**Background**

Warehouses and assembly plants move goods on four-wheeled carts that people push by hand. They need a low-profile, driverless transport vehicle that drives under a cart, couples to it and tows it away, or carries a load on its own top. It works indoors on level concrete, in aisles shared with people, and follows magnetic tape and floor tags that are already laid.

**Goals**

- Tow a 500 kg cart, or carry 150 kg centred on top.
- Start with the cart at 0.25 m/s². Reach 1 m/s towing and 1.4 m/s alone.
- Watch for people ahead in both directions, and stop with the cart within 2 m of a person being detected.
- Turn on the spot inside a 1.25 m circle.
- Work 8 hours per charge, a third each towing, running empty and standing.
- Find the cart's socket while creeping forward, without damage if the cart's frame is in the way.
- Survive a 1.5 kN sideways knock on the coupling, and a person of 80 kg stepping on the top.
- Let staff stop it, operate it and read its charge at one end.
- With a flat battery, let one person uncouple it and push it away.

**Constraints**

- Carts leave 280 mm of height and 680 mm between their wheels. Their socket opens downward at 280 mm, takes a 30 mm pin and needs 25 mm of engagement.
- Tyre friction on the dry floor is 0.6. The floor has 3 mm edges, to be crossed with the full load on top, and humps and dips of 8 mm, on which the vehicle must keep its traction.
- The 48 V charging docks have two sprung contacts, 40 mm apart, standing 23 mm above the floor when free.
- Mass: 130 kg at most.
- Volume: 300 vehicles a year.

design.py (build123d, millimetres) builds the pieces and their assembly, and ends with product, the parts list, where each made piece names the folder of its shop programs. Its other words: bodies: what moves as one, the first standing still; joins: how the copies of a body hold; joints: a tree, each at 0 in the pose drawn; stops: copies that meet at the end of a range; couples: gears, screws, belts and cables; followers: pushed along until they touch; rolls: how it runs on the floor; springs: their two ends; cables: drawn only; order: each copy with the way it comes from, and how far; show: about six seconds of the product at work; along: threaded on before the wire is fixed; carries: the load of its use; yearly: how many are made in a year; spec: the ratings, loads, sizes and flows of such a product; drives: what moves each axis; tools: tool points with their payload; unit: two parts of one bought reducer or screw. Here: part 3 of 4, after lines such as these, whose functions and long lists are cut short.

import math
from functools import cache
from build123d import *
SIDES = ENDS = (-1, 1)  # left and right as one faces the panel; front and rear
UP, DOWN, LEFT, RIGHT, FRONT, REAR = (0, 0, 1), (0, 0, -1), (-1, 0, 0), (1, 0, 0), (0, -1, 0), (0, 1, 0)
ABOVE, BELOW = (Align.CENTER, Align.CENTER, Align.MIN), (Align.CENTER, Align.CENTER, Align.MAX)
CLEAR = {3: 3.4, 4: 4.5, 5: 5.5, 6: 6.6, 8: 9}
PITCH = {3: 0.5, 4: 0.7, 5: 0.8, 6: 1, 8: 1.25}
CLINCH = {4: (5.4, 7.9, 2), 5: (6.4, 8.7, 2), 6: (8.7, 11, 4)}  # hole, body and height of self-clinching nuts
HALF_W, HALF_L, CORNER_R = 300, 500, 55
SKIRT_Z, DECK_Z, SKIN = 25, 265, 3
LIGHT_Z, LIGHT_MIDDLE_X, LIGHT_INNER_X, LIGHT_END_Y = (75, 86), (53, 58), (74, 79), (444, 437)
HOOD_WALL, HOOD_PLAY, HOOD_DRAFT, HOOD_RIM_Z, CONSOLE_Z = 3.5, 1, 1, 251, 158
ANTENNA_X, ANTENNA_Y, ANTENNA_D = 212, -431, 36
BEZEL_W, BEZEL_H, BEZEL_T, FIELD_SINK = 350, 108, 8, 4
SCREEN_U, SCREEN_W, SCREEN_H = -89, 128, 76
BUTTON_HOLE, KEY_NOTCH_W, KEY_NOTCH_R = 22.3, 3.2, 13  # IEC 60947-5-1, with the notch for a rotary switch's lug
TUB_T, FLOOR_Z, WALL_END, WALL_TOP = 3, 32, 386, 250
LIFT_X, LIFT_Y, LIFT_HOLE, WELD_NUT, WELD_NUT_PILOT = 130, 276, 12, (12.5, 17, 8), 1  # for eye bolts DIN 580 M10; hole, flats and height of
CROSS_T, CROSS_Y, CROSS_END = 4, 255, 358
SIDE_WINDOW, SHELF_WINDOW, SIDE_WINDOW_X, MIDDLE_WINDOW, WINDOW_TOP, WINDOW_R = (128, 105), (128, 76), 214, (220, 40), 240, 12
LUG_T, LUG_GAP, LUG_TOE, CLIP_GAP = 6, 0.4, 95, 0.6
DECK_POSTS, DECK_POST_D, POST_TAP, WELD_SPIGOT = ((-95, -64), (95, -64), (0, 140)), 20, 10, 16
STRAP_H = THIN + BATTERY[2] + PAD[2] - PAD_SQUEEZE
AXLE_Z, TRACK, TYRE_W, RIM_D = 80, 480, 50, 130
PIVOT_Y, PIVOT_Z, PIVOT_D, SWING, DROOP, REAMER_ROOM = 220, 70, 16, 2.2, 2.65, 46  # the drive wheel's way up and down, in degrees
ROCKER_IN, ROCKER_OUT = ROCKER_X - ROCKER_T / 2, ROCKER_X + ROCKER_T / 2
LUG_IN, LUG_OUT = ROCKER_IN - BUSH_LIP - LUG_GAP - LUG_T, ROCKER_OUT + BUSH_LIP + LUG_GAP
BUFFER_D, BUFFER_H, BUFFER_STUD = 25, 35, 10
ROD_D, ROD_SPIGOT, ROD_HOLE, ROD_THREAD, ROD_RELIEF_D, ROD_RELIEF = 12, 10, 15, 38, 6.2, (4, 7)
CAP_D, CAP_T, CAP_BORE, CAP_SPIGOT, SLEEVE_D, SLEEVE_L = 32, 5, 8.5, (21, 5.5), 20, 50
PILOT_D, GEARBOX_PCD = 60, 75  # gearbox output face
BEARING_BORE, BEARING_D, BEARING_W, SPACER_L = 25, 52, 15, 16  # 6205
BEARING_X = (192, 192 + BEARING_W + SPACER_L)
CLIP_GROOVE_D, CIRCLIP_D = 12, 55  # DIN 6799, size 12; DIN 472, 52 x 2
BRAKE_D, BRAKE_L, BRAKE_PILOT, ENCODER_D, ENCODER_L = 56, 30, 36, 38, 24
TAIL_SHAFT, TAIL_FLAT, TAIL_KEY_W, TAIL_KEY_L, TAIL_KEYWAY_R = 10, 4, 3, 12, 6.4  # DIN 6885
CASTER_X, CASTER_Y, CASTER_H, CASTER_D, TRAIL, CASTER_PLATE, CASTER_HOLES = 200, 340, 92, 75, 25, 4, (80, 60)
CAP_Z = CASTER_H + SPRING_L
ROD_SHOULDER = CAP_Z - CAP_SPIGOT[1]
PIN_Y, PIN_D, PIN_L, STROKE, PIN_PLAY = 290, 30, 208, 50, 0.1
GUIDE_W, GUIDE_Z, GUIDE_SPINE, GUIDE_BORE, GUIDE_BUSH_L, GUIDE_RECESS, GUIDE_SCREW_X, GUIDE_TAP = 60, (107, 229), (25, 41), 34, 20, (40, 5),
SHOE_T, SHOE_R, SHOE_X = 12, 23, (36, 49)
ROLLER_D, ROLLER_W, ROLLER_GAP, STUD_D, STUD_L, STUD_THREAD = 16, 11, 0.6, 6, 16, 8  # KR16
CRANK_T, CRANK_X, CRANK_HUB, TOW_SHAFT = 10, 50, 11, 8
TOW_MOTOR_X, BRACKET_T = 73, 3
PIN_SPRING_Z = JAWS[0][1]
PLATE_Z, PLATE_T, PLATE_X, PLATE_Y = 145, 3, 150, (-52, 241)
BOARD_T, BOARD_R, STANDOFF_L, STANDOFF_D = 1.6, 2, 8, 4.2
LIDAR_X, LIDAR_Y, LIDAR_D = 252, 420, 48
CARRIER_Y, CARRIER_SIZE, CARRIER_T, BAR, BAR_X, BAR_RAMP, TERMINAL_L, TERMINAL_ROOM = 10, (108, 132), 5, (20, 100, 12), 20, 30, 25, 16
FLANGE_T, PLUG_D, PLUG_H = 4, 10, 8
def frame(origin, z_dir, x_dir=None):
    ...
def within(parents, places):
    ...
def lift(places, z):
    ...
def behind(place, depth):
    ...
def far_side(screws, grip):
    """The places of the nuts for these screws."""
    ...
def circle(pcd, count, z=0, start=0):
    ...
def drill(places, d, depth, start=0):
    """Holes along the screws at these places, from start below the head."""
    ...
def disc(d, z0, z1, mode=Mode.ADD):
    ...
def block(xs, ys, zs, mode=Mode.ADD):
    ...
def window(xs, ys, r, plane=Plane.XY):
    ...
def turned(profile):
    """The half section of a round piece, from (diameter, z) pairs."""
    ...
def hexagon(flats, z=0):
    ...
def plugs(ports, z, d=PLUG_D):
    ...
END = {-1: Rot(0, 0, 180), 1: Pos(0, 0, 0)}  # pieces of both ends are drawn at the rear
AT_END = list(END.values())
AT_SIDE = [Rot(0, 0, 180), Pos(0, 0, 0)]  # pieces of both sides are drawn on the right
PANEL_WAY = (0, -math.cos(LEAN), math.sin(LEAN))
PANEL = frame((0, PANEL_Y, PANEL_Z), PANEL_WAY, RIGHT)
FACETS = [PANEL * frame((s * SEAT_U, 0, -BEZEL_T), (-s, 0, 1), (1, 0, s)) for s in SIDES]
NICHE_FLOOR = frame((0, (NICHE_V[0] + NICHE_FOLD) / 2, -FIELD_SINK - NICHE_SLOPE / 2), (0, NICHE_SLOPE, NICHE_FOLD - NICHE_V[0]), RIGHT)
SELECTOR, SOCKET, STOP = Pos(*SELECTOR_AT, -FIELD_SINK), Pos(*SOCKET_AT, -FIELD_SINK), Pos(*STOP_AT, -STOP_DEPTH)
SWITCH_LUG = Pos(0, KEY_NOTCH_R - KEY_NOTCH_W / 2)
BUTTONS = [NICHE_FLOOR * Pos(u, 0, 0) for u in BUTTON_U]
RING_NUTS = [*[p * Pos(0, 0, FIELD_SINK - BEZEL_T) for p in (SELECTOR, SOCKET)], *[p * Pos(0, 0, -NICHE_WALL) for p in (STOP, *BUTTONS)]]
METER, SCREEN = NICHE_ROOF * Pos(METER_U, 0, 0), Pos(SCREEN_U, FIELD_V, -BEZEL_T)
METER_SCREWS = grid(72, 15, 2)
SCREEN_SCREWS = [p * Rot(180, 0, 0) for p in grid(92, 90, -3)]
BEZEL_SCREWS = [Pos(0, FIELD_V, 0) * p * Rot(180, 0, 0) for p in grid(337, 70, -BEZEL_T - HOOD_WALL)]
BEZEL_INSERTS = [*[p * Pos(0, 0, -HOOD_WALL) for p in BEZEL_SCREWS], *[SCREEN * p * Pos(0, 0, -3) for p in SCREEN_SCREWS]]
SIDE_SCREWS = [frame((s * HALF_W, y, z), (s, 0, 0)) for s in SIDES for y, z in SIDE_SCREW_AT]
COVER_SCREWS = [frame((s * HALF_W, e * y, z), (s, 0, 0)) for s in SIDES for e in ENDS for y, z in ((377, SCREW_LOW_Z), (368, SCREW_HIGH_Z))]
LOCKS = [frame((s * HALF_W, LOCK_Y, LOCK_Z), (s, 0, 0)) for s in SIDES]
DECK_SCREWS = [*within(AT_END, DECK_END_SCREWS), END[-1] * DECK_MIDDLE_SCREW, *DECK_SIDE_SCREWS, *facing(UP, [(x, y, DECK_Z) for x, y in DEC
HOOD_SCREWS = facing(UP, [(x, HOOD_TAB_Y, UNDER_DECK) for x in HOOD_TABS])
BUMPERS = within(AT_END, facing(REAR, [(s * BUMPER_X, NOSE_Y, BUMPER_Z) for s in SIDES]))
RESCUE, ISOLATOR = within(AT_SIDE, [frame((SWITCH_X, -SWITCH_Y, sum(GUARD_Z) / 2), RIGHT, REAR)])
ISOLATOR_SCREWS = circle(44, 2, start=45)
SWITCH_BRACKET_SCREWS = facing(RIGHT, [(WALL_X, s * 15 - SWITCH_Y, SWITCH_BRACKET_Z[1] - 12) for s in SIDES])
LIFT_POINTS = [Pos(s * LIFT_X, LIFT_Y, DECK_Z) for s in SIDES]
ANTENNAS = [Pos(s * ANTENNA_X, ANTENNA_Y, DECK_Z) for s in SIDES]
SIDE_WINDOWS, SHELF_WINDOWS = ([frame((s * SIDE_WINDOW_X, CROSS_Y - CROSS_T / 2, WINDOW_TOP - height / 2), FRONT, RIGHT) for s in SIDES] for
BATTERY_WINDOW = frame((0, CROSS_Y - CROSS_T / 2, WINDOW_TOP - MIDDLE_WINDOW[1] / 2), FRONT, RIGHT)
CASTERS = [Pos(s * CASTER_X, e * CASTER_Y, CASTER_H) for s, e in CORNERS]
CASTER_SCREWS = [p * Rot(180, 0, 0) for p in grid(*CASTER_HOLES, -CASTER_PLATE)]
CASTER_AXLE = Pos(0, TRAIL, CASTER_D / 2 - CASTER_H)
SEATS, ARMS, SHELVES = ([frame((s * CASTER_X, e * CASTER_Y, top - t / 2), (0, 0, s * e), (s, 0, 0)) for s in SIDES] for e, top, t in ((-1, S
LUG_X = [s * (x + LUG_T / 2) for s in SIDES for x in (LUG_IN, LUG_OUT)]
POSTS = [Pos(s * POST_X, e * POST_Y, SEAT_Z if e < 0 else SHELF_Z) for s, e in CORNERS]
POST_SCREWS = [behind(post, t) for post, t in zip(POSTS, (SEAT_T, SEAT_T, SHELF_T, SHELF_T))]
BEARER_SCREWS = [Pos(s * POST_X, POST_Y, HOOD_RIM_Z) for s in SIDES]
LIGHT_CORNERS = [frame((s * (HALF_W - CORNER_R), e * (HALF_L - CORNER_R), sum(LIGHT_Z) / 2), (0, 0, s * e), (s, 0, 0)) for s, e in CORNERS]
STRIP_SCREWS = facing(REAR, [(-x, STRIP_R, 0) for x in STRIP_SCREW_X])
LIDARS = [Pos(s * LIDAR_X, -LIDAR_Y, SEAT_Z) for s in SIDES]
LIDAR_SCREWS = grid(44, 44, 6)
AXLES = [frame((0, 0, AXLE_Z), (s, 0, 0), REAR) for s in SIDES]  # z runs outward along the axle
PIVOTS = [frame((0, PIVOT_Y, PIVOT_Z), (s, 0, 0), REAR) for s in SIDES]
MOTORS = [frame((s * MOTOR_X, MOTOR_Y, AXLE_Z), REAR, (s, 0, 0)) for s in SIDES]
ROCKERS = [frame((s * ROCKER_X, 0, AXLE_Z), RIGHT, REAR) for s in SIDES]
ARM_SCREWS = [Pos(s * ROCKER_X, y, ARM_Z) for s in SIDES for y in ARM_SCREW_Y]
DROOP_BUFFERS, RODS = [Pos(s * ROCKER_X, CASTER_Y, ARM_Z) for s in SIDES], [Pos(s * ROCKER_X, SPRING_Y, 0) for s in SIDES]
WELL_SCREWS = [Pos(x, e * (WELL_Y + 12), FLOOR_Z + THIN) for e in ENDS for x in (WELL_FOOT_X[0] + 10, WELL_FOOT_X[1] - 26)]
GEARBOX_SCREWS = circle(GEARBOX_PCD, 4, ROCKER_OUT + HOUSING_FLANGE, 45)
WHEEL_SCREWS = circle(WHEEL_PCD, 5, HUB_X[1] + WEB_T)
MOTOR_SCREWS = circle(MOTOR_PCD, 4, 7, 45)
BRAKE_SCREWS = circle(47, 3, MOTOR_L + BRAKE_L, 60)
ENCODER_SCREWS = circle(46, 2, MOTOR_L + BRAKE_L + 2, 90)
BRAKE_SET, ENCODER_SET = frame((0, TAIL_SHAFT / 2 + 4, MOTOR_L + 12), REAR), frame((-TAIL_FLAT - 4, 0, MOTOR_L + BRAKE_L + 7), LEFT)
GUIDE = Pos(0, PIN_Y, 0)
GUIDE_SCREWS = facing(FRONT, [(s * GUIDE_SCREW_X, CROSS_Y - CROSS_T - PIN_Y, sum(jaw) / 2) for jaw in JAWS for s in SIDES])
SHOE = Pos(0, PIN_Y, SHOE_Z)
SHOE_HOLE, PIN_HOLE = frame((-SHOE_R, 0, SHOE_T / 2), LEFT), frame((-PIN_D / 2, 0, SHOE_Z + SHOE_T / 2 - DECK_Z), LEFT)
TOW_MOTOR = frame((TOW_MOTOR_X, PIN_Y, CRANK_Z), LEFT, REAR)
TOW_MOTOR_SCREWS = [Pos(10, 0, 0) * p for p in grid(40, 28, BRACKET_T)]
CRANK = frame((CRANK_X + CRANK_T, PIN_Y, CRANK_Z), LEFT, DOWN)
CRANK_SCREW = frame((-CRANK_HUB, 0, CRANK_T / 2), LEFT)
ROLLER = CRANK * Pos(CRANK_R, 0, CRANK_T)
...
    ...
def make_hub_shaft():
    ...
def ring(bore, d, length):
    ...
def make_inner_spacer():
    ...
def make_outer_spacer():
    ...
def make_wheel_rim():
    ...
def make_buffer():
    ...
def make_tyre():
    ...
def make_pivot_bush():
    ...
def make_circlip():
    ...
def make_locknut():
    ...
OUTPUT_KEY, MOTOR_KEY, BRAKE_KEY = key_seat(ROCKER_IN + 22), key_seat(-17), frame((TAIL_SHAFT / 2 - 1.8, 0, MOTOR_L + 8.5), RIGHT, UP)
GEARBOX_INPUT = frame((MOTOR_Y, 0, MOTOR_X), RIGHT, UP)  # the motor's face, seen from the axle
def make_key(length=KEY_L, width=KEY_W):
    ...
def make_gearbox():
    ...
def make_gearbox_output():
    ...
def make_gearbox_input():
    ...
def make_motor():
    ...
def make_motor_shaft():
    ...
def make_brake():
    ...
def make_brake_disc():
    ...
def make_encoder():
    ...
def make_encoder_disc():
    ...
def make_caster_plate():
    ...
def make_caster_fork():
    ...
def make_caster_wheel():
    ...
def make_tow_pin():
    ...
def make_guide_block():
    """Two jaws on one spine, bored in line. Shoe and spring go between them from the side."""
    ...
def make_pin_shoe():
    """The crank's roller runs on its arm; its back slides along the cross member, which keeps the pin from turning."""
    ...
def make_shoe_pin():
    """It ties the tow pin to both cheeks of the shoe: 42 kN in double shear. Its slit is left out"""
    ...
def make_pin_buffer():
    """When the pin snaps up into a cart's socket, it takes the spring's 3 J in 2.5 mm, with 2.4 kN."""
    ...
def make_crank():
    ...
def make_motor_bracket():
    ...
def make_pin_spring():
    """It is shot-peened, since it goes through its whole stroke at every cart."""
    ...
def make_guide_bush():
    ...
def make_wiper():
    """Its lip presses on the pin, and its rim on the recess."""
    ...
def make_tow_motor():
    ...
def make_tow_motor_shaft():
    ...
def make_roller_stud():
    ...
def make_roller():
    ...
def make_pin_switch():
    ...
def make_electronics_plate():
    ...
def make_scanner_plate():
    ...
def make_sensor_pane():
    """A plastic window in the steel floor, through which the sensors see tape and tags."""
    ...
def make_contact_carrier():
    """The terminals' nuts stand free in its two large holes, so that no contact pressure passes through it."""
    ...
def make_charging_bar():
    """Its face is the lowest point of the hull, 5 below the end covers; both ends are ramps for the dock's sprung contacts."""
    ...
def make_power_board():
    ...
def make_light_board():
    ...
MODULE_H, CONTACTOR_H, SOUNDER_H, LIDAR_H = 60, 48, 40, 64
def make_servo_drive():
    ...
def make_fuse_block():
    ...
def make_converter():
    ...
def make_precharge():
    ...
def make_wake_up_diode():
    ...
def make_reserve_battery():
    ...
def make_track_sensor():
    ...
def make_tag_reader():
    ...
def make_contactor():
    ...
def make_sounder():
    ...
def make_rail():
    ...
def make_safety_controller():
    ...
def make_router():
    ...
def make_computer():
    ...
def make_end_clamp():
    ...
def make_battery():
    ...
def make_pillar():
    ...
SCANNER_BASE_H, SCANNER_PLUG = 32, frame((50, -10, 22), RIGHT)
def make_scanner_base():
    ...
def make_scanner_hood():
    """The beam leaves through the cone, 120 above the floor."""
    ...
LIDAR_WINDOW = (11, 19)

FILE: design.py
def make_lidar_base():
    with BuildPart() as base:
        extrude(window((-28, 28), (-28, 28), 5), 6)
        disc(LIDAR_D, 6, LIDAR_WINDOW[0])
        drill(LIDAR_SCREWS, CLEAR[4], 6)
    return base.part


def make_lidar_window():
    with BuildPart() as glass:
        disc(LIDAR_D - 1, *LIDAR_WINDOW)
    return glass.part


def make_lidar_head():
    with BuildPart() as head:
        revolve(turned([(0, LIDAR_WINDOW[1]), (LIDAR_D, LIDAR_WINDOW[1]), (LIDAR_D, LIDAR_H, 3), (0, LIDAR_H)]), Axis.Z)
        plugs(dict(out=(0, 0)), LIDAR_H)
    return head.part


LAMP_PLUG, LAMP_PLUG_H = frame((45, -4, 11), RIGHT), 3


def make_lamp():
    with BuildPart() as lamp:
        extrude(window((-58, 58), (-10, 10), 3), FLANGE_T)
        extrude(window((-45, 45), (-11, 11), 3), 16)
        extrude(window((-36, 36), (-9, 9), 5), 21)
        with Locations(LAMP_PLUG):
            disc(6, 0, LAMP_PLUG_H)
        with Locations((0, 0, 21)), GridLocations(11.5, 0, 6, 1):
            Cone(5.2, 3, 2, align=ABOVE)
        drill(LAMP_SCREWS, CLEAR[4], FLANGE_T)
    return lamp.part


SCREEN_PORTS, SCREEN_DEPTH = dict(lan=(30, 10), supply=(0, 10)), 24


def make_screen():
    with BuildPart() as screen:
        Box(SCREEN_W + 6, SCREEN_H + 6, SCREEN_DEPTH, align=BELOW)
        Box(SCREEN_W, SCREEN_H, BEZEL_T - FIELD_SINK, align=ABOVE)
        with GridLocations(92, 0, 2, 1):
            Box(10, 97, 3, align=BELOW)
        plugs(SCREEN_PORTS, -SCREEN_DEPTH - PLUG_H)
        drill(SCREEN_SCREWS, CLEAR[3], 3)
    return screen.part


SWITCH_DEPTH = 30


def panel_unit(head):
    """A 22 mm panel unit: this head, a threaded neck and a contact block."""
    with BuildPart() as unit:
        revolve(turned([*head, (22, 0), (22, -14), (19, -14), (19, -SWITCH_DEPTH), (0, -SWITCH_DEPTH)]), Axis.Z)
    return unit.part


def make_stop_button():
    return panel_unit([(0, 28), (9, 28), (10, 29), (30, 29, 2), (30, 21), (27, 20), (27, 4), (30, 3), (30, 0)])


def make_push_button():
    return panel_unit([(0, 2.2), (17, 2.2), (17, 1.4), (19, 1.4), (19, 2), (22, 2), (24.5, 0.6), (24.5, 0)])


def make_service_socket():
    return panel_unit([(0, 14), (21, 14, 5), (23, 4), (28, 3), (28, 0)])


def make_selector():
    """A lug beside its neck takes the switching torque."""
    with BuildPart() as switch:
        add(panel_unit([(0, 8), (23, 8), (28, 5), (28, 0)]))
        with Locations(SWITCH_LUG):
            disc(KEY_NOTCH_W - 0.2, -2.5, 0)
    return switch.part


def make_selector_handle():
    with BuildPart() as handle:
        extrude(window((-3, 3), (-10.5, 10.5), 2.5, Plane.XY.offset(8)), 10, taper=3)
    return handle.part


def make_rescue_switch():
    with BuildPart() as switch:
        add([make_selector(), make_selector_handle()])
    return switch.part


ISOLATOR_W, ISOLATOR_DEPTH = 44, 45
ISOLATOR_STUDS = {name: frame((x, ISOLATOR_W / 2, -depth), REAR) for name, (x, depth) in dict(load=(0, 16), battery=(0, 36), charge=(-14, 26), dock=(14, 26)).items()}


def make_isolator():
    """Its neck goes through the bracket from behind, and two screws in its face take the switching torque. Its studs point up."""
    half = ISOLATOR_W / 2
    with BuildPart() as isolator:
        extrude(window((-half, half), (-half, half), 4, Plane.XY.offset(-BRACKET_T)), BRACKET_T - ISOLATOR_DEPTH)
        disc(22, -BRACKET_T, 8)
        add(make_selector_handle())
        with Locations(*ISOLATOR_STUDS.values()):
            disc(PLUG_D, 0, PLUG_H)
        drill(ISOLATOR_SCREWS, 4, 9, BRACKET_T)
    return isolator.part


def make_ring_nut():
    with BuildPart() as nut:
        extrude(hexagon(25), -4)
        disc(22, -4, 0, Mode.SUBTRACT)
    return nut.part


METER_DEPTH = 16


def make_meter():
    with BuildPart() as meter:
        extrude(window((-41, 41), (-14, 14), 2), 2)
        Box(58, 22, METER_DEPTH, align=BELOW)
        block((-27, 27), (-12, 12), (1, 2), Mode.SUBTRACT)
        drill(METER_SCREWS, 2.4, 2)
    return meter.part


def make_meter_glass():
    with BuildPart() as glass:
        block((-27, 27), (-12, 12), (1, 2))
    return glass.part


ANTENNA_H = DECK_Z - HOOD_RIM_Z + PLUG_H


def make_antenna():
    """Its flange sticks to the hood from below, and its body stands on the bearer, which takes a step on it."""
    with BuildPart() as antenna:
        disc(ANTENNA_D, PLUG_H - ANTENNA_H, 0)
        disc(ANTENNA_D + 10, -HOOD_WALL - 2, -HOOD_WALL)
        disc(PLUG_D, -ANTENNA_H, PLUG_H - ANTENNA_H)
    return antenna.part


# ---------------------------------------------------------------- standard parts

def make_cap_screw(d, length):
    head, key = {3: (5.5, 2.5), 4: (7, 3), 5: (8.5, 4), 6: (10, 5), 8: (13, 6)}[d]
    with BuildPart() as screw:
        disc(d, -length, 0)
        disc(head, 0, d)
        extrude(hexagon(key, d), -0.55 * d, mode=Mode.SUBTRACT)
    return screw.part


def make_button_screw(d, length):
    head, key = {3: (5.7, 2), 4: (7.6, 2.5), 5: (9.5, 3), 6: (10.5, 4), 8: (14, 5)}[d]
    with BuildPart() as screw:
        revolve(turned([(0, -length), (d, -length), (d, 0), (head, 0), (head, 0.08 * d), (0.88 * head, 0.22 * d), (0.42 * head, 0.55 * d), (0, 0.55 * d)]), Axis.Z)
        extrude(hexagon(key, 0.55 * d), -0.35 * d, mode=Mode.SUBTRACT)
    return screw.part


def make_sunk_screw(d, length):
    with BuildPart() as screw:
        revolve(turned([(0, -length), (d, -length), (d, -0.62 * d), (2.24 * d, 0), (0, 0)]), Axis.Z)
        extrude(hexagon({4: 2.5, 5: 3, 6: 4}[d]), -0.44 * d, mode=Mode.SUBTRACT)
    return screw.part

def make_set_screw(d, length):
    with BuildPart() as screw:
        disc(d, -length, 0)
        extrude(hexagon(d / 2), -0.6 * d, mode=Mode.SUBTRACT)
    return screw.part


def make_tapping_screw(d, length):
    with BuildPart() as screw:
        disc(d, -length, 0)
        disc(1.9 * d, 0, 0.8 * d)
    return screw.part


def make_nut(d, flats, height):
    with BuildPart() as nut:
        extrude(hexagon(flats), height)
        disc(d, 0, height, Mode.SUBTRACT)
    return nut.part


def make_weld_nut():
    hole, flats, height = WELD_NUT
    with BuildPart() as nut:
        extrude(hexagon(flats), height)
        disc(hole - 0.1, -WELD_NUT_PILOT, 0)
        disc(10, -WELD_NUT_PILOT, height, Mode.SUBTRACT)
    return nut.part


def make_clinch_nut(d):
    hole, body, height = CLINCH[d]
    with BuildPart() as nut:
        revolve(turned([(d, -0.9), (hole, -0.9), (hole, 0), (body, 0), (body, height), (d, height)]), Axis.Z)
    return nut.part


def make_insert(d, length):
    with BuildPart() as insert:
        disc(d + 1, -length, 0)
        disc(d, -length, 0, Mode.SUBTRACT)
    return insert.part


def make_e_clip():
    with BuildPart() as clip:
        add(ring(CLIP_GROOVE_D, 23, 1.3))
        block((0, 12), (-5, 5), (0, 1.3), Mode.SUBTRACT)
    return clip.part


def make_inner_ring():
    return ring(BEARING_BORE, 33.6, BEARING_W)


def make_outer_ring():
    return ring(33.7, BEARING_D, BEARING_W)


def copies(piece, places):
    return [place * piece for place in places]


if __name__ == "__main__":
    flush, unit_screw, small_screw, clinch_nut = make_sunk_screw(4, 10), make_button_screw(4, 10), make_button_screw(3, 6), make_clinch_nut(4)
    standoff, key, button = ring(3, STANDOFF_D, STANDOFF_L), make_key(), make_push_button()
    turn_over, light_z = Rot(180, 0, 0), sum(LIGHT_Z) / 2
    light_screws = within(AT_END, within(LIGHTS, LIGHT_SCREWS))
    assembly = Compound(children=[
        Location() * make_tub(),  # Tub-1
        *copies(clinch_nut, TUB_NUTS),  # Tub nut
        *copies(clinch_nut, LEDGE_NUTS),  # Ledge nut
        *copies(make_clinch_nut(5), FLOOR_NUTS),  # Floor nut
        END[-1] * make_front_member(),  # Front member-1
        END[1] * make_rear_member(),  # Rear member-1
        *copies(make_weld_nut(), far_side(within(AT_END, LIFT_POINTS), SKIN + CROSS_T)),  # Lifting nut
        *copies(make_edge_trim(SIDE_WINDOW), within([END[-1]], SIDE_WINDOWS)),  # Side trim
        *copies(make_edge_trim(SHELF_WINDOW), SHELF_WINDOWS),  # Rear trim
        END[-1] * BATTERY_WINDOW * make_edge_trim(MIDDLE_WINDOW),  # Middle trim-1
        *copies(make_caster_seat(), SEATS),  # Caster seat
        *copies(make_corner_shelf(), SHELVES),  # Corner shelf
        *copies(make_pivot_lug(), [frame((x - LUG_T / 2, PIVOT_Y, PIVOT_Z), RIGHT, REAR) for x in LUG_X]),  # Pivot lug
        *copies(make_deck_post(), [Pos(x, y, FLOOR_Z) for x, y in DECK_POSTS]),  # Deck post
        STRAP * make_battery_tray(),  # Battery tray-1
        *copies(make_hood_post(), POSTS[:2]),  # Hood post
        *copies(make_rear_post(), POSTS[2:]),  # Rear post
        *copies(make_button_screw(8, 20), POST_SCREWS),  # Post screw
        END[-1] * make_hood_bearer(),  # Hood bearer-1
        END[1] * make_rear_bearer(),  # Rear bearer-1
        *copies(make_sunk_screw(6, 20), within(AT_END, BEARER_SCREWS)),  # Bearer screw

        *copies(make_caster_plate(), CASTERS),  # Caster plate
        *copies(make_caster_fork(), CASTERS),  # Caster fork
        *copies(make_caster_wheel(), within(CASTERS, [CASTER_AXLE * Rot(0, s * 90, 0) for s in SIDES])),  # Caster wheel
        *copies(make_button_screw(8, 12), within(CASTERS, CASTER_SCREWS)),  # Caster screw

        *copies(make_rocker(), ROCKERS),  # Rocker
        *copies(make_pivot_bush(), within(PIVOTS, [Pos(0, 0, ROCKER_IN) * turn_over, Pos(0, 0, ROCKER_OUT)])),  # Pivot bush
        *copies(make_pivot_pin(), lift(PIVOTS, LUG_OUT + LUG_T)),  # Pivot pin
        *copies(make_e_clip(), [frame((s * (LUG_IN - CLIP_GAP), PIVOT_Y, PIVOT_Z), (-s, 0, 0), DOWN) for s in SIDES]),  # Pivot clip
        *copies(make_bearing_housing(), AXLES),  # Bearing housing
        *copies(make_outer_ring(), within(AXLES, [Pos(0, 0, x) for x in BEARING_X])),  # Outer ring
        *copies(make_inner_ring(), within(AXLES, [Pos(0, 0, x) for x in BEARING_X])),  # Inner ring
        *copies(make_outer_spacer(), lift(AXLES, BEARING_X[0] + BEARING_W)),  # Outer spacer
        *copies(make_inner_spacer(), lift(AXLES, BEARING_X[0] + BEARING_W)),  # Inner spacer
        *copies(make_circlip(), lift(AXLES, BEARING_X[0] - 2)),  # Circlip
        *copies(make_hub_shaft(), AXLES),  # Hub shaft
        *copies(make_locknut(), lift(AXLES, BEARING_X[0] - 7)),  # Locknut
        *copies(make_wheel_rim(), AXLES),  # Wheel rim
        *copies(make_tyre(), lift(AXLES, TRACK / 2)),  # Tyre
        *copies(make_cap_screw(8, 16), within(AXLES, WHEEL_SCREWS)),  # Wheel screw
        *copies(make_gearbox(), AXLES),  # Gearbox
        *copies(make_gearbox_output(), AXLES),  # Gearbox output
        *copies(make_gearbox_input(), MOTORS),  # Gearbox input
        *copies(key, within(AXLES, [OUTPUT_KEY])),  # Output key
        *copies(make_cap_screw(6, 50), within(AXLES, GEARBOX_SCREWS)),  # Gearbox screw
        *copies(make_motor(), MOTORS),  # Motor
        *copies(make_motor_shaft(), MOTORS),  # Motor shaft
        *copies(key, within(MOTORS, [MOTOR_KEY])),  # Motor key
        *copies(make_cap_screw(5, 16), within(MOTORS, MOTOR_SCREWS)),  # Motor screw
        *copies(make_key(TAIL_KEY_L, TAIL_KEY_W), within(MOTORS, [BRAKE_KEY])),  # Brake key
        *copies(make_brake(), MOTORS),  # Brake
        *copies(make_brake_disc(), MOTORS),  # Brake disc
        *copies(make_cap_screw(4, 35), within(MOTORS, BRAKE_SCREWS)),  # Brake screw
        *copies(make_set_screw(4, 4), within(MOTORS, [BRAKE_SET])),  # Brake set screw
        *copies(make_encoder(), MOTORS),  # Encoder
        *copies(make_encoder_disc(), MOTORS),  # Encoder disc
        *copies(make_cap_screw(3, 8), within(MOTORS, ENCODER_SCREWS)),  # Encoder screw
        *copies(make_set_screw(3, 4), within(MOTORS, [ENCODER_SET])),  # Encoder set screw
        *copies(make_caster_arm(), ARMS),  # Caster arm
        *copies(make_cap_screw(8, 25), ARM_SCREWS),  # Arm screw
        *copies(make_buffer(), DROOP_BUFFERS),  # Droop buffer
        *copies(make_spring_rod(), lift(RODS, FLOOR_Z)),  # Spring rod
        *copies(make_bump_buffer(), lift(RODS, ROD_SHOULDER - SLEEVE_L)),  # Bump buffer
        *copies(make_rocker_spring(), lift(RODS, CASTER_H)),  # Rocker spring
        *copies(make_spring_cap(), lift(RODS, CAP_Z)),  # Spring cap
        *copies(make_nut(8, 13, 9.2), lift(RODS, CAP_Z + CAP_T)),  # Spring nut
        *copies(make_wheel_housing(), AT_SIDE),  # Wheel housing
        *copies(make_button_screw(4, 8), within(AT_SIDE, WELL_SCREWS)),  # Housing screw

        Pos(0, PIN_Y, DECK_Z) * make_tow_pin(),  # Tow pin-1
        GUIDE * make_guide_block(),  # Guide block-1
        *copies(make_guide_bush(), [GUIDE * Pos(0, 0, z) for z in GUIDE_Z]),  # Guide bush
        GUIDE * Pos(0, 0, GUIDE_Z[1] + GUIDE_BUSH_L) * make_wiper(),  # Wiper-1
        *copies(make_cap_screw(8, 20), within([GUIDE], GUIDE_SCREWS)),  # Guide screw
        Pos(0, PIN_Y, PIN_SPRING_Z) * make_pin_spring(),  # Pin spring-1
        SHOE * make_pin_shoe(),  # Pin shoe-1
        SHOE * SHOE_HOLE * make_shoe_pin(),  # Shoe pin-1
        SHOE * Pos(0, 0, SHOE_T) * make_pin_buffer(),  # Pin buffer-1
        Location() * make_motor_bracket(),  # Motor bracket-1
        *copies(make_clinch_nut(6), BRACKET_NUTS),  # Bracket nut
        *copies(make_button_screw(6, 12), BRACKET_SCREWS),  # Bracket screw
        TOW_MOTOR * make_tow_motor(),  # Tow motor-1
        TOW_MOTOR * make_tow_motor_shaft(),  # Tow motor shaft-1
        *copies(make_button_screw(4, 8), within([TOW_MOTOR], TOW_MOTOR_SCREWS)),  # Tow motor screw
        CRANK * make_crank(),  # Crank-1
        CRANK * CRANK_SCREW * make_set_screw(5, 8),  # Crank screw-1
        ROLLER * make_roller_stud(),  # Roller stud-1
        ROLLER * Pos(0, 0, ROLLER_GAP + 0.05) * make_roller(),  # Roller-1
        behind(ROLLER, CRANK_T) * make_nut(6, 10, 5.2),  # Roller nut-1
        *copies(make_pin_switch(), PIN_SWITCHES),  # Pin switch
        *copies(make_nut(8, 13, 4), within(lift(PIN_SWITCHES, 0.5 - CROSS_T), [turn_over])),  # Switch nut

        BATTERY_AT * make_battery(),  # Battery-1
        STRAP * make_battery_strap(),  # Battery strap-1
        STRAP * Pos(0, 0, STRAP_H) * make_strap_pad(),  # Strap pad-1
        *copies(make_button_screw(5, 8), within([STRAP], STRAP_SCREWS)),  # Strap screw
        FUSES * make_fuse_block(),  # Fuse block-1
        *copies(make_contactor(), [MAIN_CONTACTOR, CHARGE_CONTACTOR]),  # Contactor
        PRECHARGE * make_precharge(),  # Precharge relay-1
        WAKE_UP * make_wake_up_diode(),  # Wake-up diode-1
        *copies(make_button_screw(4, 8), SWITCHGEAR_SCREWS),  # Switchgear screw
        CONVERTER * make_converter(),  # Converter-1
        SOUNDER * make_sounder(),  # Sounder-1
        RESERVE * make_reserve_battery(),  # Reserve battery-1
        *copies(unit_screw, FLOOR_SCREWS),  # Floor screw
        CARRIER * make_contact_carrier(),  # Contact carrier-1
        *copies(make_charging_bar(), BARS),  # Charging bar
        *copies(make_sunk_screw(6, TERMINAL_L), within(BARS, [TERMINAL])),  # Bar screw
        *copies(make_nut(6, 10, 5.2), BARS),  # Bar nut
        *copies(make_nut(6, 10, 3), lift(BARS, 5.2)),  # Lug nut
        *copies(make_button_screw(5, 16), within(BARS, BAR_SCREWS)),  # Bar fixing screw
        *copies(unit_screw, within([CARRIER], CARRIER_SCREWS)),  # Carrier screw
        *copies(make_cable_tray(), AT_SIDE),  # Cable tray
        *copies(clinch_nut, within(AT_SIDE, TRAY_NUTS)),  # Tray nut
        *copies(make_sunk_screw(4, 8), within(AT_SIDE, TRAY_SCREWS)),  # Tray screw
        *copies(make_switch_bracket(), AT_SIDE),  # Switch bracket
        *copies(clinch_nut, within(AT_SIDE, SWITCH_BRACKET_NUTS)),  # Switch bracket nut
        *copies(flush, within(AT_SIDE, SWITCH_BRACKET_SCREWS)),  # Switch bracket screw
        RESCUE * make_rescue_switch(),  # Rescue switch-1
        ISOLATOR * make_isolator(),  # Isolator-1
        *copies(unit_screw, within([ISOLATOR], ISOLATOR_SCREWS)),  # Isolator screw

        *copies(make_pillar(), lift(PILLARS, FLOOR_Z)),  # Pillar
        *copies(make_button_screw(5, 10), [*within(lift(PILLARS, FLOOR_Z - TUB_T), [turn_over]), *lift(PILLARS, PLATE_Z)]),  # Pillar screw
        PLATE * make_electronics_plate(),  # Electronics plate-1
        *copies(clinch_nut, PLATE_NUTS),  # Plate nut
        RAIL * make_rail(),  # Rail-1
        *copies(make_button_screw(4, 8), within([RAIL], RAIL_SCREWS)),  # Rail screw
        SAFETY * make_safety_controller(),  # Safety controller-1
        ROUTER * make_router(),  # Router-1
        COMPUTER * make_computer(),  # Computer-1
        *copies(make_end_clamp(), END_CLAMPS),  # End clamp
        *copies(make_servo_drive(), SERVOS),  # Servo drive
        *copies(unit_screw, within(SERVOS, SERVO_SCREWS)),  # Servo screw
        *copies(standoff, lift(within([POWER], POWER_SCREWS), -BOARD_T - STANDOFF_L)),  # Board standoff
        POWER * make_power_board(),  # Power board-1
        *copies(small_screw, within([POWER], POWER_SCREWS)),  # Board screw

        *copies(make_sensor_pane(), within(AT_END, [PANE])),  # Sensor pane
        *copies(make_button_screw(4, 14), within(AT_END, within([PANE], PANE_SCREWS))),  # Pane screw
        *copies(make_track_sensor(), within(AT_END, [TRACK_SENSOR])),  # Track sensor
        TAG_READER * make_tag_reader(),  # Tag reader-1
        *copies(make_button_screw(4, 12), [*within(AT_END, within([TRACK_SENSOR], TRACK_SCREWS)), *within([TAG_READER], TAG_SCREWS)]),  # Sensor screw
        *copies(make_scanner_plate(), within(AT_END, [SCANNER_PLATE])),  # Scanner plate
        *copies(make_scanner_base(), within(AT_END, [SCANNER])),  # Scanner base
        *copies(make_scanner_hood(), lift(within(AT_END, [SCANNER]), SCANNER_BASE_H)),  # Scanner hood
        *copies(make_sunk_screw(5, 12), within(AT_END, within([SCANNER_PLATE], SCANNER_SCREWS))),  # Scanner screw
        *copies(make_button_screw(5, 12), within(AT_END, within([SCANNER_PLATE], SCANNER_PLATE_SCREWS))),  # Scanner plate screw
        *copies(make_lidar_base(), LIDARS),  # Lidar base
        *copies(make_lidar_window(), LIDARS),  # Lidar window
        *copies(make_lidar_head(), LIDARS),  # Lidar head
        *copies(make_button_screw(4, 12), within(LIDARS, LIDAR_SCREWS)),  # Lidar screw
        *copies(standoff, lift(light_screws, -BOARD_T - STANDOFF_L)),  # Light standoff
        *copies(make_light_board(), within(AT_END, LIGHTS)),  # Light board
        *copies(small_screw, light_screws),  # Light screw
        *copies(make_strip_carrier(), LIGHT_CORNERS),  # Strip carrier
        *copies(make_corner_strip(), LIGHT_CORNERS),  # Corner strip
        *copies(make_button_screw(4, 8), within(LIGHT_CORNERS, STRIP_SCREWS)),  # Strip screw
        LAMP * make_lamp(),  # Lamp-1
        *copies(unit_screw, within([LAMP], LAMP_SCREWS)),  # Lamp screw

        END[-1] * make_front_hood(),  # Front hood-1
        END[1] * make_rear_hood(),  # Rear hood-1
        *copies(make_insert(4, 6), lift(within(AT_END, HOOD_SCREWS), -CROSS_T)),  # Hood insert
        *copies(flush, within(AT_END, HOOD_SCREWS)),  # Hood screw
        *copies(make_antenna(), ANTENNAS),  # Antenna
        FACETS[0] * make_left_shield(),  # Left shield-1
        FACETS[1] * make_right_shield(),  # Right shield-1
        PANEL * make_bezel(),  # Bezel-1
        *copies(make_insert(3, 4), within([PANEL], BEZEL_INSERTS)),  # Bezel insert
        *copies(make_button_screw(3, 8), within([PANEL], BEZEL_SCREWS)),  # Bezel screw
        PANEL * SCREEN * make_screen(),  # Screen-1
        *copies(make_button_screw(3, 8), within([PANEL * SCREEN], SCREEN_SCREWS)),  # Screen screw
        PANEL * SELECTOR * make_selector(),  # Selector-1
        PANEL * SELECTOR * Rot(0, 0, -45) * make_selector_handle(),  # Selector handle-1
        PANEL * SOCKET * make_service_socket(),  # Service socket-1
        PANEL * STOP * make_stop_button(),  # Stop button-1
        PANEL * BUTTONS[0] * button,  # Green button-1
        PANEL * BUTTONS[1] * button,  # Red button-1
        *copies(make_ring_nut(), [*within([PANEL], RING_NUTS), RESCUE * Pos(0, 0, -BRACKET_T)]),  # Ring nut
        PANEL * METER * make_meter(),  # Meter-1
        PANEL * METER * make_meter_glass(),  # Meter glass-1
        *copies(make_tapping_screw(2.2, 6.5), within([PANEL * METER], METER_SCREWS)),  # Meter screw

        *copies(make_bumper(), BUMPERS),  # Bumper
        END[-1] * make_front_cover(),  # Front cover-1
        END[1] * make_rear_cover(),  # Rear cover-1
        *copies(make_corner_diffuser(), LIGHT_CORNERS),  # Corner diffuser
        *copies(make_middle_diffuser(), within(AT_END, [frame((0, HALF_L - SKIN, light_z), FRONT, RIGHT)])),  # Middle diffuser
        *copies(flush, COVER_SCREWS),  # Cover screw
        Location() * make_left_panel(),  # Left panel-1
        Location() * make_right_panel(),  # Right panel-1
        *copies(make_wheel_guard(), AT_SIDE),  # Wheel guard
        *copies(flush, SIDE_SCREWS),  # Panel screw
        Location() * make_deck(),  # Deck-1
        *copies(flush, DECK_SCREWS),  # Deck screw
        *copies(make_lift_plug(), within(AT_END, LIFT_POINTS)),  # Lifting plug
        *copies(make_lock_disc(), LOCKS),  # Lock disc
        *copies(flush, LOCKS),  # Lock screw
    ])


# ---------------------------------------------------------------- product

def made(folder, material, finish, **more):
    return {"folder": folder, "material": material, "finish": finish, **more}


def unit(name, finish, grams, material="steel", **more):
    return {"bought": name, "finish": finish, "material": material, "grams": grams, **more}


def standard(name, **more):
    return {"bought": name, **more}


def threads(places, d, depth, start=0, male=False, pitch=None):
    return [{"male": male, "d": d, "pitch": pitch or PITCH[d], "from": tuple((p * Pos(0, 0, -start)).position), "to": tuple((p * Pos(0, 0, -start - depth)).position)} for p in places]


def n(piece, *numbers):
    return [f"{piece}-{k}" for k in numbers]


def run(piece, first, last):
    return n(piece, *range(first, last + 1))


def of(k, *pieces):
    """The copies of these pieces on side k (1 left, 2 right); a pair gives the count a side."""
    pairs = [p if isinstance(p, tuple) else (p, 1) for p in pieces]
    return [name for piece, count in pairs for name in run(piece, (k - 1) * count + 1, k * count)]


def put(names, way=None, travel=None, **more):
    step = {"put": [names] if isinstance(names, str) else names, **more}
    return {**step, "from": tuple(way), "travel": travel} if way else step

def group(name, steps, way, travel):
    return [{"group": name, "steps": steps}, put("@" + name, way, travel)]


def back(way):
    return tuple(-v for v in way)


def normal(place):
    return tuple(Plane(place).z_dir)


def pressed_in(piece, places, first=1):
    """One step for all the clinch nuts that look the same way."""
    ways = {}
    for k, place in enumerate(places, first):
        ways.setdefault(tuple(round(v) for v in normal(place)), []).append(f"{piece}-{k}")
    return [put(names, way, 10) for way, names in ways.items()]


STEEL, STRONG_STEEL, BENT_ALU, CUT_ALU, FREE_STEEL = "mild steel S235", "structural steel S355", "aluminium 5052-H32", "aluminium 6061-T6", "free-cutting steel 11SMnPb30"
TEAL, GREY, CHASSIS, BLACK = "#02464c paint", "#4b4b4e paint", "#17171a paint", "#1c1c1f plastic"
GEARBOX = "right-angle planetary gearbox 60 mm, two stages, 16:1, 44 Nm, 70 Nm peak"
MOTOR = "brushless servo motor 48 V 400 W, 3000 rpm, 1.27 Nm, 3.8 Nm peak, 60 mm flange, with rear shaft"
BRAKE = "spring-applied brake 24 V 8 W, 1.3 Nm, with keyed hub"
ENCODER = "hollow-shaft safety encoder 38 mm, absolute in one turn, with sine and cosine tracks, D-shaped bore and spring tether"
CASTER = "twin-wheel swivel castor 75 mm, polyurethane, ball bearings, 150 kg"
TOW_DRIVE = "self-locking worm gear motor 24 V 20 W, 15 rpm, 5 Nm, 8 Nm peak, with a cam-worked park contact in a third lead"
CAM_ROLLER = "needle track roller KR16, 16 x 11 on an M6 stud"
SAFETY_SCANNER = "safety laser scanner 24 V 4 W, 275 degrees, 3 m protective field"
LIDAR = "2D lidar 48 mm, 24 V 3 W, PoE"
SELECTOR_SWITCH = "selector switch 22 mm with lug, 24 V 2 A"
VOLTMETER = "battery meter 24 V 0.5 W with red display"
PANEL_THREAD = threads([Pos()], 22, 14, male=True, pitch=1.5)
NAMES = {1: "left", 2: "right"}
CORNER_NAMES = ["front left", "front right", "rear left", "rear right"]
MEMBERS = ["Front member-1", "Rear member-1"]
WELDED = [*n("Caster seat", 1, 2), *n("Corner shelf", 1, 2), *run("Pivot lug", 1, 4), *run("Deck post", 1, 3), *n("Spring rod", 1, 2), "Battery tray-1", *MEMBERS]
EDGE_TRIMS = [*n("Side trim", 1, 2), "Middle trim-1", *n("Rear trim", 1, 2)]


def drive_steps(k):
    """One drive is built aside, lowered over its rod and between its lugs, and pinned through the wall. Its caster arm comes from the rear, its housing and spring from above, and its wheel through the arch."""
    out, inward = (SIDES[k - 1], 0, 0), (-SIDES[k - 1], 0, 0)
    inner, outer = 2 * k - 1, 2 * k
    hub = [put(f"Bearing housing-{k}"), put([f"Outer ring-{outer}", f"Inner ring-{outer}"], inward, 60), put(f"Outer spacer-{k}", inward, 45), put(f"Inner spacer-{k}", inward, 45),
           put([f"Outer ring-{inner}", f"Inner ring-{inner}"], inward, 30), put(f"Circlip-{k}", inward, 15), put(f"Hub shaft-{k}", out, 70), put(f"Locknut-{k}", inward, 20)]
    gearbox = [put(of(k, "Gearbox", "Gearbox output", "Gearbox input")), put(f"Output key-{k}", REAR, 40)]
    motor = [put(of(k, "Motor", "Motor shaft")), put(f"Motor key-{k}", out, 40), put(f"Brake key-{k}", out, 40)]
    wheel = [put(f"Wheel rim-{k}"), put(f"Tyre-{k}", inward, 60)]
    drive = [put(f"Rocker-{k}"), put(f"Pivot bush-{inner}", inward, 20), put(f"Pivot bush-{outer}", out, 20),
             *group(f"{NAMES[k]} hub", hub, out, 30), *group(f"{NAMES[k]} gearbox", gearbox, inward, 45), put(of(k, ("Gearbox screw", 4)), out, 70),
             *group(f"{NAMES[k]} motor", motor, REAR, 40), put(of(k, ("Motor screw", 4)), REAR, 120),
             put(of(k, "Brake", "Brake disc"), REAR, 60), put(of(k, ("Brake screw", 3)), REAR, 60), put(f"Brake set screw-{k}", normal(MOTORS[k - 1] * BRAKE_SET), 40),
             put(of(k, "Encoder", "Encoder disc"), REAR, 30), put(of(k, ("Encoder screw", 2)), REAR, 40), put(f"Encoder set screw-{k}", inward, 30)]
    arm = [put(f"Caster arm-{k}"), put(f"Droop buffer-{k}", UP, 20)]
    return [*group(f"{NAMES[k]} drive", drive, UP, 280), put(f"Pivot pin-{k}", out, 150), put(f"Pivot clip-{k}", UP, 230),
            {"group": f"{NAMES[k]} arm", "steps": arm}, put(f"@{NAMES[k]} arm", path=[[0, 0, 4], [0, 330, 0]]), put(of(k, ("Arm screw", 2)), UP, 190),
            put(f"Wheel housing-{k}", path=[[0, 0, 80], [24 * inward[0], 0, 0], [0, 0, 160]]), put(of(k, ("Housing screw", 4)), UP, 240),
            *[put(f"{name}-{k}", UP, 180) for name in ("Bump buffer", "Rocker spring", "Spring cap", "Spring nut")],
            *group(f"{NAMES[k]} wheel", wheel, out, 100), put(of(k, ("Wheel screw", 5)), out, 70)]


def pane_steps(k):
    """The floor sensors of end k (1 front, 2 rear)."""
    way_in = [[0, 0, 80], [0, ENDS[k - 1] * 240, 0]]
    pane = [put(f"Sensor pane-{k}"), put(f"Track sensor-{k}", UP, 40), put(of(k, ("Sensor screw", 2)), UP, 40)]
    tag = [put("Tag reader-1", UP, 40), put(n("Sensor screw", 5, 6), UP, 40)] if k == 1 else []
    return [{"group": f"pane {k}", "steps": pane + tag}, put(f"@pane {k}", path=way_in), put(of(k, ("Pane screw", 4)), path=way_in)]


def nose_steps(k):
    """The scanner, the corner strips, the light boards and the bumpers of end k."""
    out = (0, ENDS[k - 1], 0)
    scanner = [put(f"Scanner plate-{k}"), put(of(k, "Scanner base", "Scanner hood"), UP, 20), put(of(k, ("Scanner screw", 4)), DOWN, 20)]
    strips = [step for corner in (2 * k - 1, 2 * k) for step in group(f"strip {corner}", [put(f"Strip carrier-{corner}"), put(f"Corner strip-{corner}", (SIDES[1 - corner % 2], 0, 0), 60)], out, 70)]
    return [{"group": f"scanner {k}", "steps": scanner}, put(f"@scanner {k}", path=[[0, 0, 70], [0, out[1] * 140, 0]]), put(of(k, ("Scanner plate screw", 4)), path=[[0, 0, 70], [0, out[1] * 140, 0]]),
            *strips, put(of(k, ("Strip screw", 4)), out, 20), put(of(k, ("Light board", 3)), out, 20), put(of(k, ("Light screw", 6)), out, 20), put(of(k, ("Bumper", 2)), out, 20)]


def cover_steps(k, cover):
    """No lead goes to a cover."""
    inward = (0, -ENDS[k - 1], 0)
    steps = [put(cover), put(f"Middle diffuser-{k}", inward, 200), put(of(k, ("Corner diffuser", 2)), inward, 200)]
    return group(cover[:-2].lower(), steps, back(inward), 200)


def tray_steps(k):
    out = (SIDES[k - 1], 0, 0)
    tray = [put(f"Cable tray-{k}"), put(of(k, ("Tray nut", 2)), back(out), 10)]
    return [{"group": f"tray {k}", "steps": tray}, put(f"@tray {k}", path=[[-30 * out[0], 0, 0], [0, 0, 70]]), put(of(k, ("Tray screw", 2)), out, 20)]


def switch_steps(k, switch):
    """Each switch is mounted and wired on its bracket, which then goes onto the tub's wall, before the battery and the trays."""
    s = SIDES[k - 1]
    bracket = [put(f"Switch bracket-{k}"), put(of(k, ("Switch bracket nut", 2)), (-s, 0, 0), 10), *switch]
    return [{"group": f"switch {k}", "steps": bracket}, put(f"@switch {k}", path=[[-24 * s, 0, 0], [0, 0, 170]]), put(of(k, ("Switch bracket screw", 2)), (s, 0, 0), 20)]


def side_steps(k, panel):
    """No lead goes to a panel."""
    out = (SIDES[k - 1], 0, 0)
    return [*group(panel[:-2].lower(), [put(panel), put(f"Wheel guard-{k}", back(out), 20)], out, 40), put(of(k, ("Panel screw", 6)), out, 20)]


PANEL_BACK, SWITCHGEAR_WAY = back(PANEL_WAY), [[0, -60, 0], [0, 0, 50], [0, -200, 0]]
BEZEL_STEPS = [
    put("Bezel-1"), put(run("Bezel insert", 1, 8), PANEL_BACK, 40), put("Screen-1", PANEL_BACK, 40), put(run("Screen screw", 1, 4), PANEL_BACK, 50),
    put(["Meter-1", "Meter glass-1"], normal(PANEL * METER), 20), put(run("Meter screw", 1, 4), normal(PANEL * METER), 40),
    put(["Selector-1", "Selector handle-1"], PANEL_WAY, 50), put(["Service socket-1", "Stop button-1"], PANEL_WAY, 70), put(run("Ring nut", 1, 3), PANEL_BACK, 45),
    put(["Green button-1", "Red button-1"], normal(PANEL * NICHE_FLOOR), 70), put(n("Ring nut", 4, 5), back(normal(PANEL * NICHE_FLOOR)), 45)]
FRONT_HOOD_STEPS = [
    put("Front hood-1"), put(run("Hood insert", 1, 3), UP, 20), put(n("Antenna", 1, 2), DOWN, 110),
    put("Left shield-1", normal(FACETS[0]), 40), put("Right shield-1", normal(FACETS[1]), 40),
    *group("panel", BEZEL_STEPS, PANEL_WAY, 90), put(run("Bezel screw", 1, 4), PANEL_BACK, 60)]
TOW_DRIVE_STEPS = [
    put("Motor bracket-1"), *pressed_in("Bracket nut", BRACKET_NUTS), put(["Tow motor-1", "Tow motor shaft-1"], RIGHT, 65), put(run("Tow motor screw", 1, 4), LEFT, 30),
    *group("crank", [put("Crank-1"), put(["Roller stud-1", "Roller-1"], LEFT, 20), put("Roller nut-1", RIGHT, 20)], LEFT, 20), put("Crank screw-1", UP, 40)]
PLATE_STEPS = [
    put("Electronics plate-1"), *pressed_in("Plate nut", PLATE_NUTS), put(run("Board standoff", 1, 6), DOWN, 15), put("Rail-1", UP, 10), put(n("Rail screw", 1, 2), UP, 20),
    put("Router-1", LEFT, 190), put("Safety controller-1", LEFT, 130), put("Computer-1", RIGHT, 130), put("End clamp-1", LEFT, 20), put("End clamp-2", RIGHT, 20),
    put(n("Servo drive", 1, 2), UP, 50), put(run("Servo screw", 1, 8), UP, 50), put("Power board-1", UP, 80), put(run("Board screw", 1, 6), UP, 80)]

order = [
    put("Tub-1"), *pressed_in("Tub nut", TUB_NUTS), *pressed_in("Floor nut", FLOOR_NUTS),
    *[step for k, name in enumerate(MEMBERS, 1) for step in group(name[:-2].lower(), [put(name), put(of(k, ("Lifting nut", 2)), DOWN, 20)], UP, 240)],
    put(n("Caster seat", 1, 2), path=[[0, -6, 0], [0, 0, 10], [0, -240, 0]]), put(n("Corner shelf", 1, 2), REAR, 240),
    put(n("Spring rod", 1, 2), UP, 240), put([*run("Pivot lug", 1, 4), "Battery tray-1", *run("Deck post", 1, 3)], UP, 240),
    *[put(of(k, ("Ledge nut", 2)), path=[[0, 0, -10], [-40 * s, 0, 0], [0, 0, 30]]) for k, s in enumerate(SIDES, 1)],
    put(run("Light standoff", 1, 6), REAR, 20), put(run("Light standoff", 7, 12), FRONT, 20),
    put([*n("Hood post", 1, 2), *n("Rear post", 1, 2)], UP, 180), put(run("Post screw", 1, 4), DOWN, 150),
    *group("charging bars", [put("Contact carrier-1"), put(n("Charging bar", 1, 2), DOWN, 20), put(run("Bar fixing screw", 1, 4), UP, 20), put(n("Bar screw", 1, 2), DOWN, 30),
                             put(n("Bar nut", 1, 2), UP, 20), put(n("Lug nut", 1, 2), UP, 20)], UP, 250),
    put(run("Carrier screw", 1, 4), UP, 240),
    *pane_steps(1), *pane_steps(2),
    *group("guide", [put("Guide block-1"), put("Guide bush-1", DOWN, 30), put("Guide bush-2", UP, 30), put("Wiper-1", UP, 10)], REAR, 230), put(run("Guide screw", 1, 4), FRONT, 40),
    put("Pin spring-1", path=[[60, 0, 0], [0, 230, 0]]), {"group": "shoe", "steps": [put("Pin shoe-1"), put("Pin buffer-1", UP, 10)]}, put("@shoe", path=[[60, 0, 0], [0, 230, 0]]),
    put("Tow pin-1", UP, 220), put("Shoe pin-1", path=[[-60, 0, 0], [0, 230, 0]]),
    *group("tow drive", TOW_DRIVE_STEPS, REAR, 230), put(n("Bracket screw", 1, 2), FRONT, 30),
    *drive_steps(1), *drive_steps(2),
    *[step for k in range(1, 5) for step in (put(of(k, "Caster plate", "Caster fork", ("Caster wheel", 2)), DOWN, 100), put(of(k, ("Caster screw", 4)), DOWN, 110))],
    put(["Fuse block-1", *n("Contactor", 1, 2), "Precharge relay-1", "Wake-up diode-1"], path=SWITCHGEAR_WAY), put(run("Switchgear screw", 1, 10), path=SWITCHGEAR_WAY),
    put("Converter-1", path=[[20, 0, 0], [0, 0, 240]]), put("Sounder-1", path=[[-5, 0, 0], [0, 0, 240]]), put("Reserve battery-1", UP, 240), put(run("Floor screw", 1, 8), UP, 240),
    put(run("Pillar", 1, 4), UP, 240), put(run("Pillar screw", 1, 4), DOWN, 20),
    *group("electronics", PLATE_STEPS, UP, 130), put(run("Pillar screw", 5, 8), UP, 130),
    *[step for k in (1, 2) for step in (put(f"Pin switch-{k}", path=[[0, -15, 0], [0, 0, 100]]), put(f"Switch nut-{k}", path=[[0, -40, 0], [0, 0, 100]]))],
    *nose_steps(1), *nose_steps(2), put("Lamp-1", FRONT, 30), put(n("Lamp screw", 1, 2), FRONT, 30),
    put(EDGE_TRIMS, in_place="wound"),  # each strip is cut to length, and pushed onto its edge all round
    *switch_steps(1, [put("Rescue switch-1", LEFT, 40), put("Ring nut-6", RIGHT, 40)]), *switch_steps(2, [put("Isolator-1", LEFT, 40), put(n("Isolator screw", 1, 2), RIGHT, 20)]),
    *tray_steps(1), *tray_steps(2),
    put("Battery-1", UP, 240), *group("strap", [put("Battery strap-1"), put("Strap pad-1", DOWN, 190)], UP, 240), put(run("Strap screw", 1, 4), UP, 240),
    *[put(of(k, "Lidar base", "Lidar window", "Lidar head"), UP, 170) for k in (1, 2)], put(run("Lidar screw", 1, 8), UP, 170),
    put(["Hood bearer-1", "Rear bearer-1"], UP, 30), put(run("Bearer screw", 1, 4), UP, 30),
    *group("front hood", FRONT_HOOD_STEPS, FRONT, 180), *group("rear hood", [put("Rear hood-1"), put(run("Hood insert", 4, 6), UP, 20)], REAR, 180), put(run("Hood screw", 1, 6), UP, 20),
    *cover_steps(1, "Front cover-1"), *cover_steps(2, "Rear cover-1"), put(run("Cover screw", 1, 4), LEFT, 20), put(run("Cover screw", 5, 8), RIGHT, 20),
    *side_steps(1, "Left panel-1"), *side_steps(2, "Right panel-1"),
    put("Deck-1", UP, 80), put(run("Deck screw", 1, len(DECK_SCREWS)), UP, 20), put(run("Lifting plug", 1, 4), UP, 20),
    put("Lock disc-1", LEFT, 20), put("Lock screw-1", LEFT, 20), put("Lock disc-2", RIGHT, 20), put("Lock screw-2", RIGHT, 20)]

pieces = {
    "Tub": made("tub", STEEL, CHASSIS),
    "Front member": made("front_member", STEEL, CHASSIS),
    "Rear member": made("rear_member", STEEL, CHASSIS),
    "Caster seat": made("caster_seat", STEEL, CHASSIS),
    "Corner shelf": made("corner_shelf", STEEL, CHASSIS),
    "Pivot lug": made("pivot_lug", STEEL, CHASSIS),
    "Deck post": made("deck_post", STEEL, CHASSIS),
    "Battery tray": made("battery_tray", STEEL, CHASSIS),
    "Battery strap": made("battery_strap", STEEL, "zinc steel"),
    "Cable tray": made("cable_tray", BENT_ALU, "aluminium"),
    "Wheel housing": made("wheel_housing", BENT_ALU, "aluminium"),
    "Switch bracket": made("switch_bracket", STEEL, "zinc steel"),
    "Strip carrier": made("strip_carrier", BENT_ALU, "aluminium"),
    "Hood post": made("hood_post", "aluminium 6063-T6", "aluminium"),
    "Rear post": made("rear_post", "aluminium 6063-T6", "aluminium"),
    "Hood bearer": made("hood_bearer", BENT_ALU, "aluminium"),
    "Rear bearer": made("rear_bearer", BENT_ALU, "aluminium"),
    "Front cover": made("front_cover", BENT_ALU, TEAL),
    "Rear cover": made("rear_cover", BENT_ALU, TEAL),
    "Left panel": made("left_panel", BENT_ALU, GREY),
    "Right panel": made("right_panel", BENT_ALU, GREY),
    "Wheel guard": made("wheel_guard", BENT_ALU, CHASSIS),
    "Deck": made("deck", STEEL, GREY),
    "Lock disc": made("lock_disc", FREE_STEEL, GREY),
    "Front hood": made("front_hood", "ABS", BLACK),
    "Rear hood": made("rear_hood", "ABS", BLACK),
    "Bezel": made("bezel", "ABS", "#2a2b30 plastic"),
    "Left shield": made("left_shield", "acrylic", "#c9c7cc plastic"),
    "Right shield": made("right_shield", "acrylic", "#c9c7cc plastic"),
    "Corner diffuser": made("corner_diffuser", "acrylic", "#f4f4f8 plastic"),
    "Middle diffuser": made("middle_diffuser", "acrylic", "#f4f4f8 plastic"),
    "Rocker": made("rocker", CUT_ALU, "aluminium"),
    "Caster arm": made("caster_arm", STRONG_STEEL, CHASSIS),
    "Spring rod": made("spring_rod", STEEL, CHASSIS, threads=threads([Pos(0, 0, ROD_SHOULDER + ROD_THREAD - FLOOR_Z)], 8, ROD_THREAD - ROD_RELIEF[1], male=True)),
    "Spring cap": made("spring_cap", FREE_STEEL, "zinc steel"),
    "Rocker spring": made("rocker_spring", "spring steel", "blackened steel"),
    "Pivot pin": made("pivot_pin", "steel C45", "zinc steel"),
    "Bearing housing": made("bearing_housing", CUT_ALU, "aluminium"),
    "Hub shaft": made("hub_shaft", "alloy steel 42CrMo4", "blackened steel"),
    "Inner spacer": made("inner_spacer", FREE_STEEL, "blackened steel"),
    "Outer spacer": made("outer_spacer", CUT_ALU, "aluminium"),
    "Wheel rim": made("wheel_rim", CUT_ALU, "#2b2b2e paint"),
    "Tow pin": made("tow_pin", "alloy steel 42CrMo4", "chrome"),
    "Guide block": made("guide_block", CUT_ALU, "aluminium"),
    "Pin shoe": made("pin_shoe", "steel C45", "blackened steel"),
    "Crank": made("crank", "steel C45", "blackened steel"),
    "Motor bracket": made("motor_bracket", STEEL, "zinc steel"),
    "Pin spring": made("pin_spring", "spring steel", "blackened steel"),
    "Electronics plate": made("electronics_plate", BENT_ALU, "aluminium"),
    "Scanner plate": made("scanner_plate", BENT_ALU, "aluminium"),
    "Sensor pane": made("sensor_pane", "acetal (POM)", BLACK),
    "Contact carrier": made("contact_carrier", "phenolic laminate", "#5a3a22 plastic"),
    "Charging bar": made("charging_bar", "copper", "copper"),
    "Power board": made("power_board", "FR4", "green plastic"),
    "Light board": made("light_board", "FR4", "white plastic"),

    "Caster plate": unit(CASTER, "zinc steel", 370),
    "Caster fork": unit(CASTER, "zinc steel", 400),
    "Caster wheel": unit(CASTER, "#3a3a3c rubber", 190, "polyurethane"),
    "Tyre": unit("band tyre 160 x 50, bore 130, polyurethane on a steel band, 350 kg", "black rubber", 800, "polyurethane"),
    "Pivot bush": unit("flanged bronze bush 16 x 20 x 16", "bronze", 18, "bronze"),
    "Droop buffer": unit("rubber buffer 25 x 35 with an M6 x 10 stud", "black rubber", 31, "rubber NR", threads=threads([Pos()], 6, BUFFER_STUD, male=True)),
    "Bump buffer": unit("hollow polyurethane spring 20 x 50 for a 12 mm rod, 90 Shore A", "#b8862d rubber", 12, "rubber (polyurethane)"),
    "Lifting nut": unit("hexagon weld nut DIN 929 M10", CHASSIS, 10, threads=threads([Pos(0, 0, WELD_NUT[2])], 10, WELD_NUT[2] + WELD_NUT_PILOT, pitch=1.5)),
    "Lifting plug": unit("flush rubber blanking plug for a 12 mm hole, 6 long", "#4b4b4e rubber", 0.8, "rubber EPDM"),
    "Outer ring": standard("BEARING 6205"),
    "Inner ring": standard("BEARING 6205"),
    "Circlip": unit("circlip for bores DIN 472, 52 x 2", "blackened steel", 8, "spring steel", flexible=True),
    "Locknut": unit("self-locking bearing locknut KM5, M25 x 1.5", "steel", 30, threads=threads([Pos(0, 0, 7)], 25, 7, pitch=1.5)),
    "Gearbox": unit(GEARBOX, "#202024 paint", 1050, threads=threads(circle(GEARBOX_PCD, 4, ROCKER_IN, 45), 6, 10) + threads(within([GEARBOX_INPUT], MOTOR_SCREWS), 5, 14, 7)),
    "Gearbox output": unit(GEARBOX, "steel", 650),
    "Gearbox input": unit(GEARBOX, "steel", 200),
    "Output key": unit("parallel key DIN 6885 A 5 x 5 x 22", "steel", 4),
    "Motor key": unit("parallel key DIN 6885 A 5 x 5 x 22", "steel", 4),
    "Brake key": unit("parallel key DIN 6885 A 3 x 3 x 12", "steel", 1),
    "Motor": unit(MOTOR, "#202024 paint", 1000, "aluminium", threads=threads(BRAKE_SCREWS, 4, 9, BRAKE_L)),
    "Motor shaft": unit(MOTOR, "steel", 420),
    "Brake": unit(BRAKE, "zinc steel", 380, threads=threads(ENCODER_SCREWS, 3, 8, 2)),
    "Brake disc": unit(BRAKE, "steel", 40, threads=threads([BRAKE_SET], 4, 4)),
    "Encoder": unit(ENCODER, "aluminium", 80, "aluminium"),
    "Encoder disc": unit(ENCODER, "steel", 15, threads=threads([ENCODER_SET], 3, 4)),
    "Guide bush": unit("bronze bush 30 x 34 x 20", "bronze", 35, "bronze"),  # sold G7, its bore closes to 30 H7 when pressed in
    "Wiper": unit("rod wiper 30 x 40 x 5", "black rubber", 5, "rubber NBR"),
    "Shoe pin": unit("heavy spring pin ISO 8752, 8 x 45", "blackened steel", 11, "spring steel"),
    "Pin buffer": unit("self-adhesive polyurethane buffer ring 31 x 44 x 8, 80 Shore A", "#b8862d rubber", 7, "rubber (polyurethane)"),
    "Tow motor": unit(TOW_DRIVE, "zinc steel", 340, threads=threads(TOW_MOTOR_SCREWS, 4, 8, BRACKET_T)),
    "Tow motor shaft": unit(TOW_DRIVE, "steel", 40),
    "Roller stud": unit(CAM_ROLLER, "steel", 9, threads=threads([Pos()], STUD_D, STUD_THREAD, STUD_L - STUD_THREAD, male=True)),
    "Roller": unit(CAM_ROLLER, "steel", 11),
    "Pin switch": unit("inductive proximity switch M8 x 1, 24 V 0.2 W", "chrome", 12, "brass", threads=threads([Pos()], 8, 30, male=True, pitch=1)),
    "Battery": unit("LiFePO4 battery 48 V 35 Ah in a steel case, with protection (BMS), thermistor, breaker, remote on-off input and quick-release plug", "#23262b paint", 18000),
    "Reserve battery": unit("buffer battery 24 V 1.2 Ah with charger, protection (BMS), thermistor and 4 A fuse", "#3a3d42 plastic", 480, "PC"),
    "Isolator": unit("two-pole rotary isolator switch 58 V 100 A with a 22 mm neck and two M4 inserts in its face", BLACK, 160, "PA6", threads=threads(ISOLATOR_SCREWS, 4, 9, BRACKET_T)),
    "Rescue switch": unit("rotary switch 22 mm with lug, 24 V 4 A, three poles, sprung back to run from both sides: brakes open (while held), pin down (while held)", "#b01c18 plastic", 40, "PA6", threads=PANEL_THREAD),
    "Precharge relay": unit("precharge module 58 V: relay with mirror contact, coil 24 V 0.5 W, and a 33 ohm PTC resistor", BLACK, 70, "PBT"),
    "Wake-up diode": unit("OR-ing diode module 58 V: two inputs of 10 A, one output, and a 10 A fuse in the dock's input", BLACK, 60, "PBT"),
    "Fuse block": unit("fuse block 58 V: drives 35 A slow, charging 35 A, converter 10 A, with minus bar", BLACK, 280, "PBT"),
    "Contactor": unit("DC contactor 48 V 100 A, coil 24 V 4 W with suppressor and mirror contact", BLACK, 320, "PBT"),
    "Converter": unit("DC converter 48 V to 24 V 10 A 240 W", "aluminium", 600, "aluminium"),
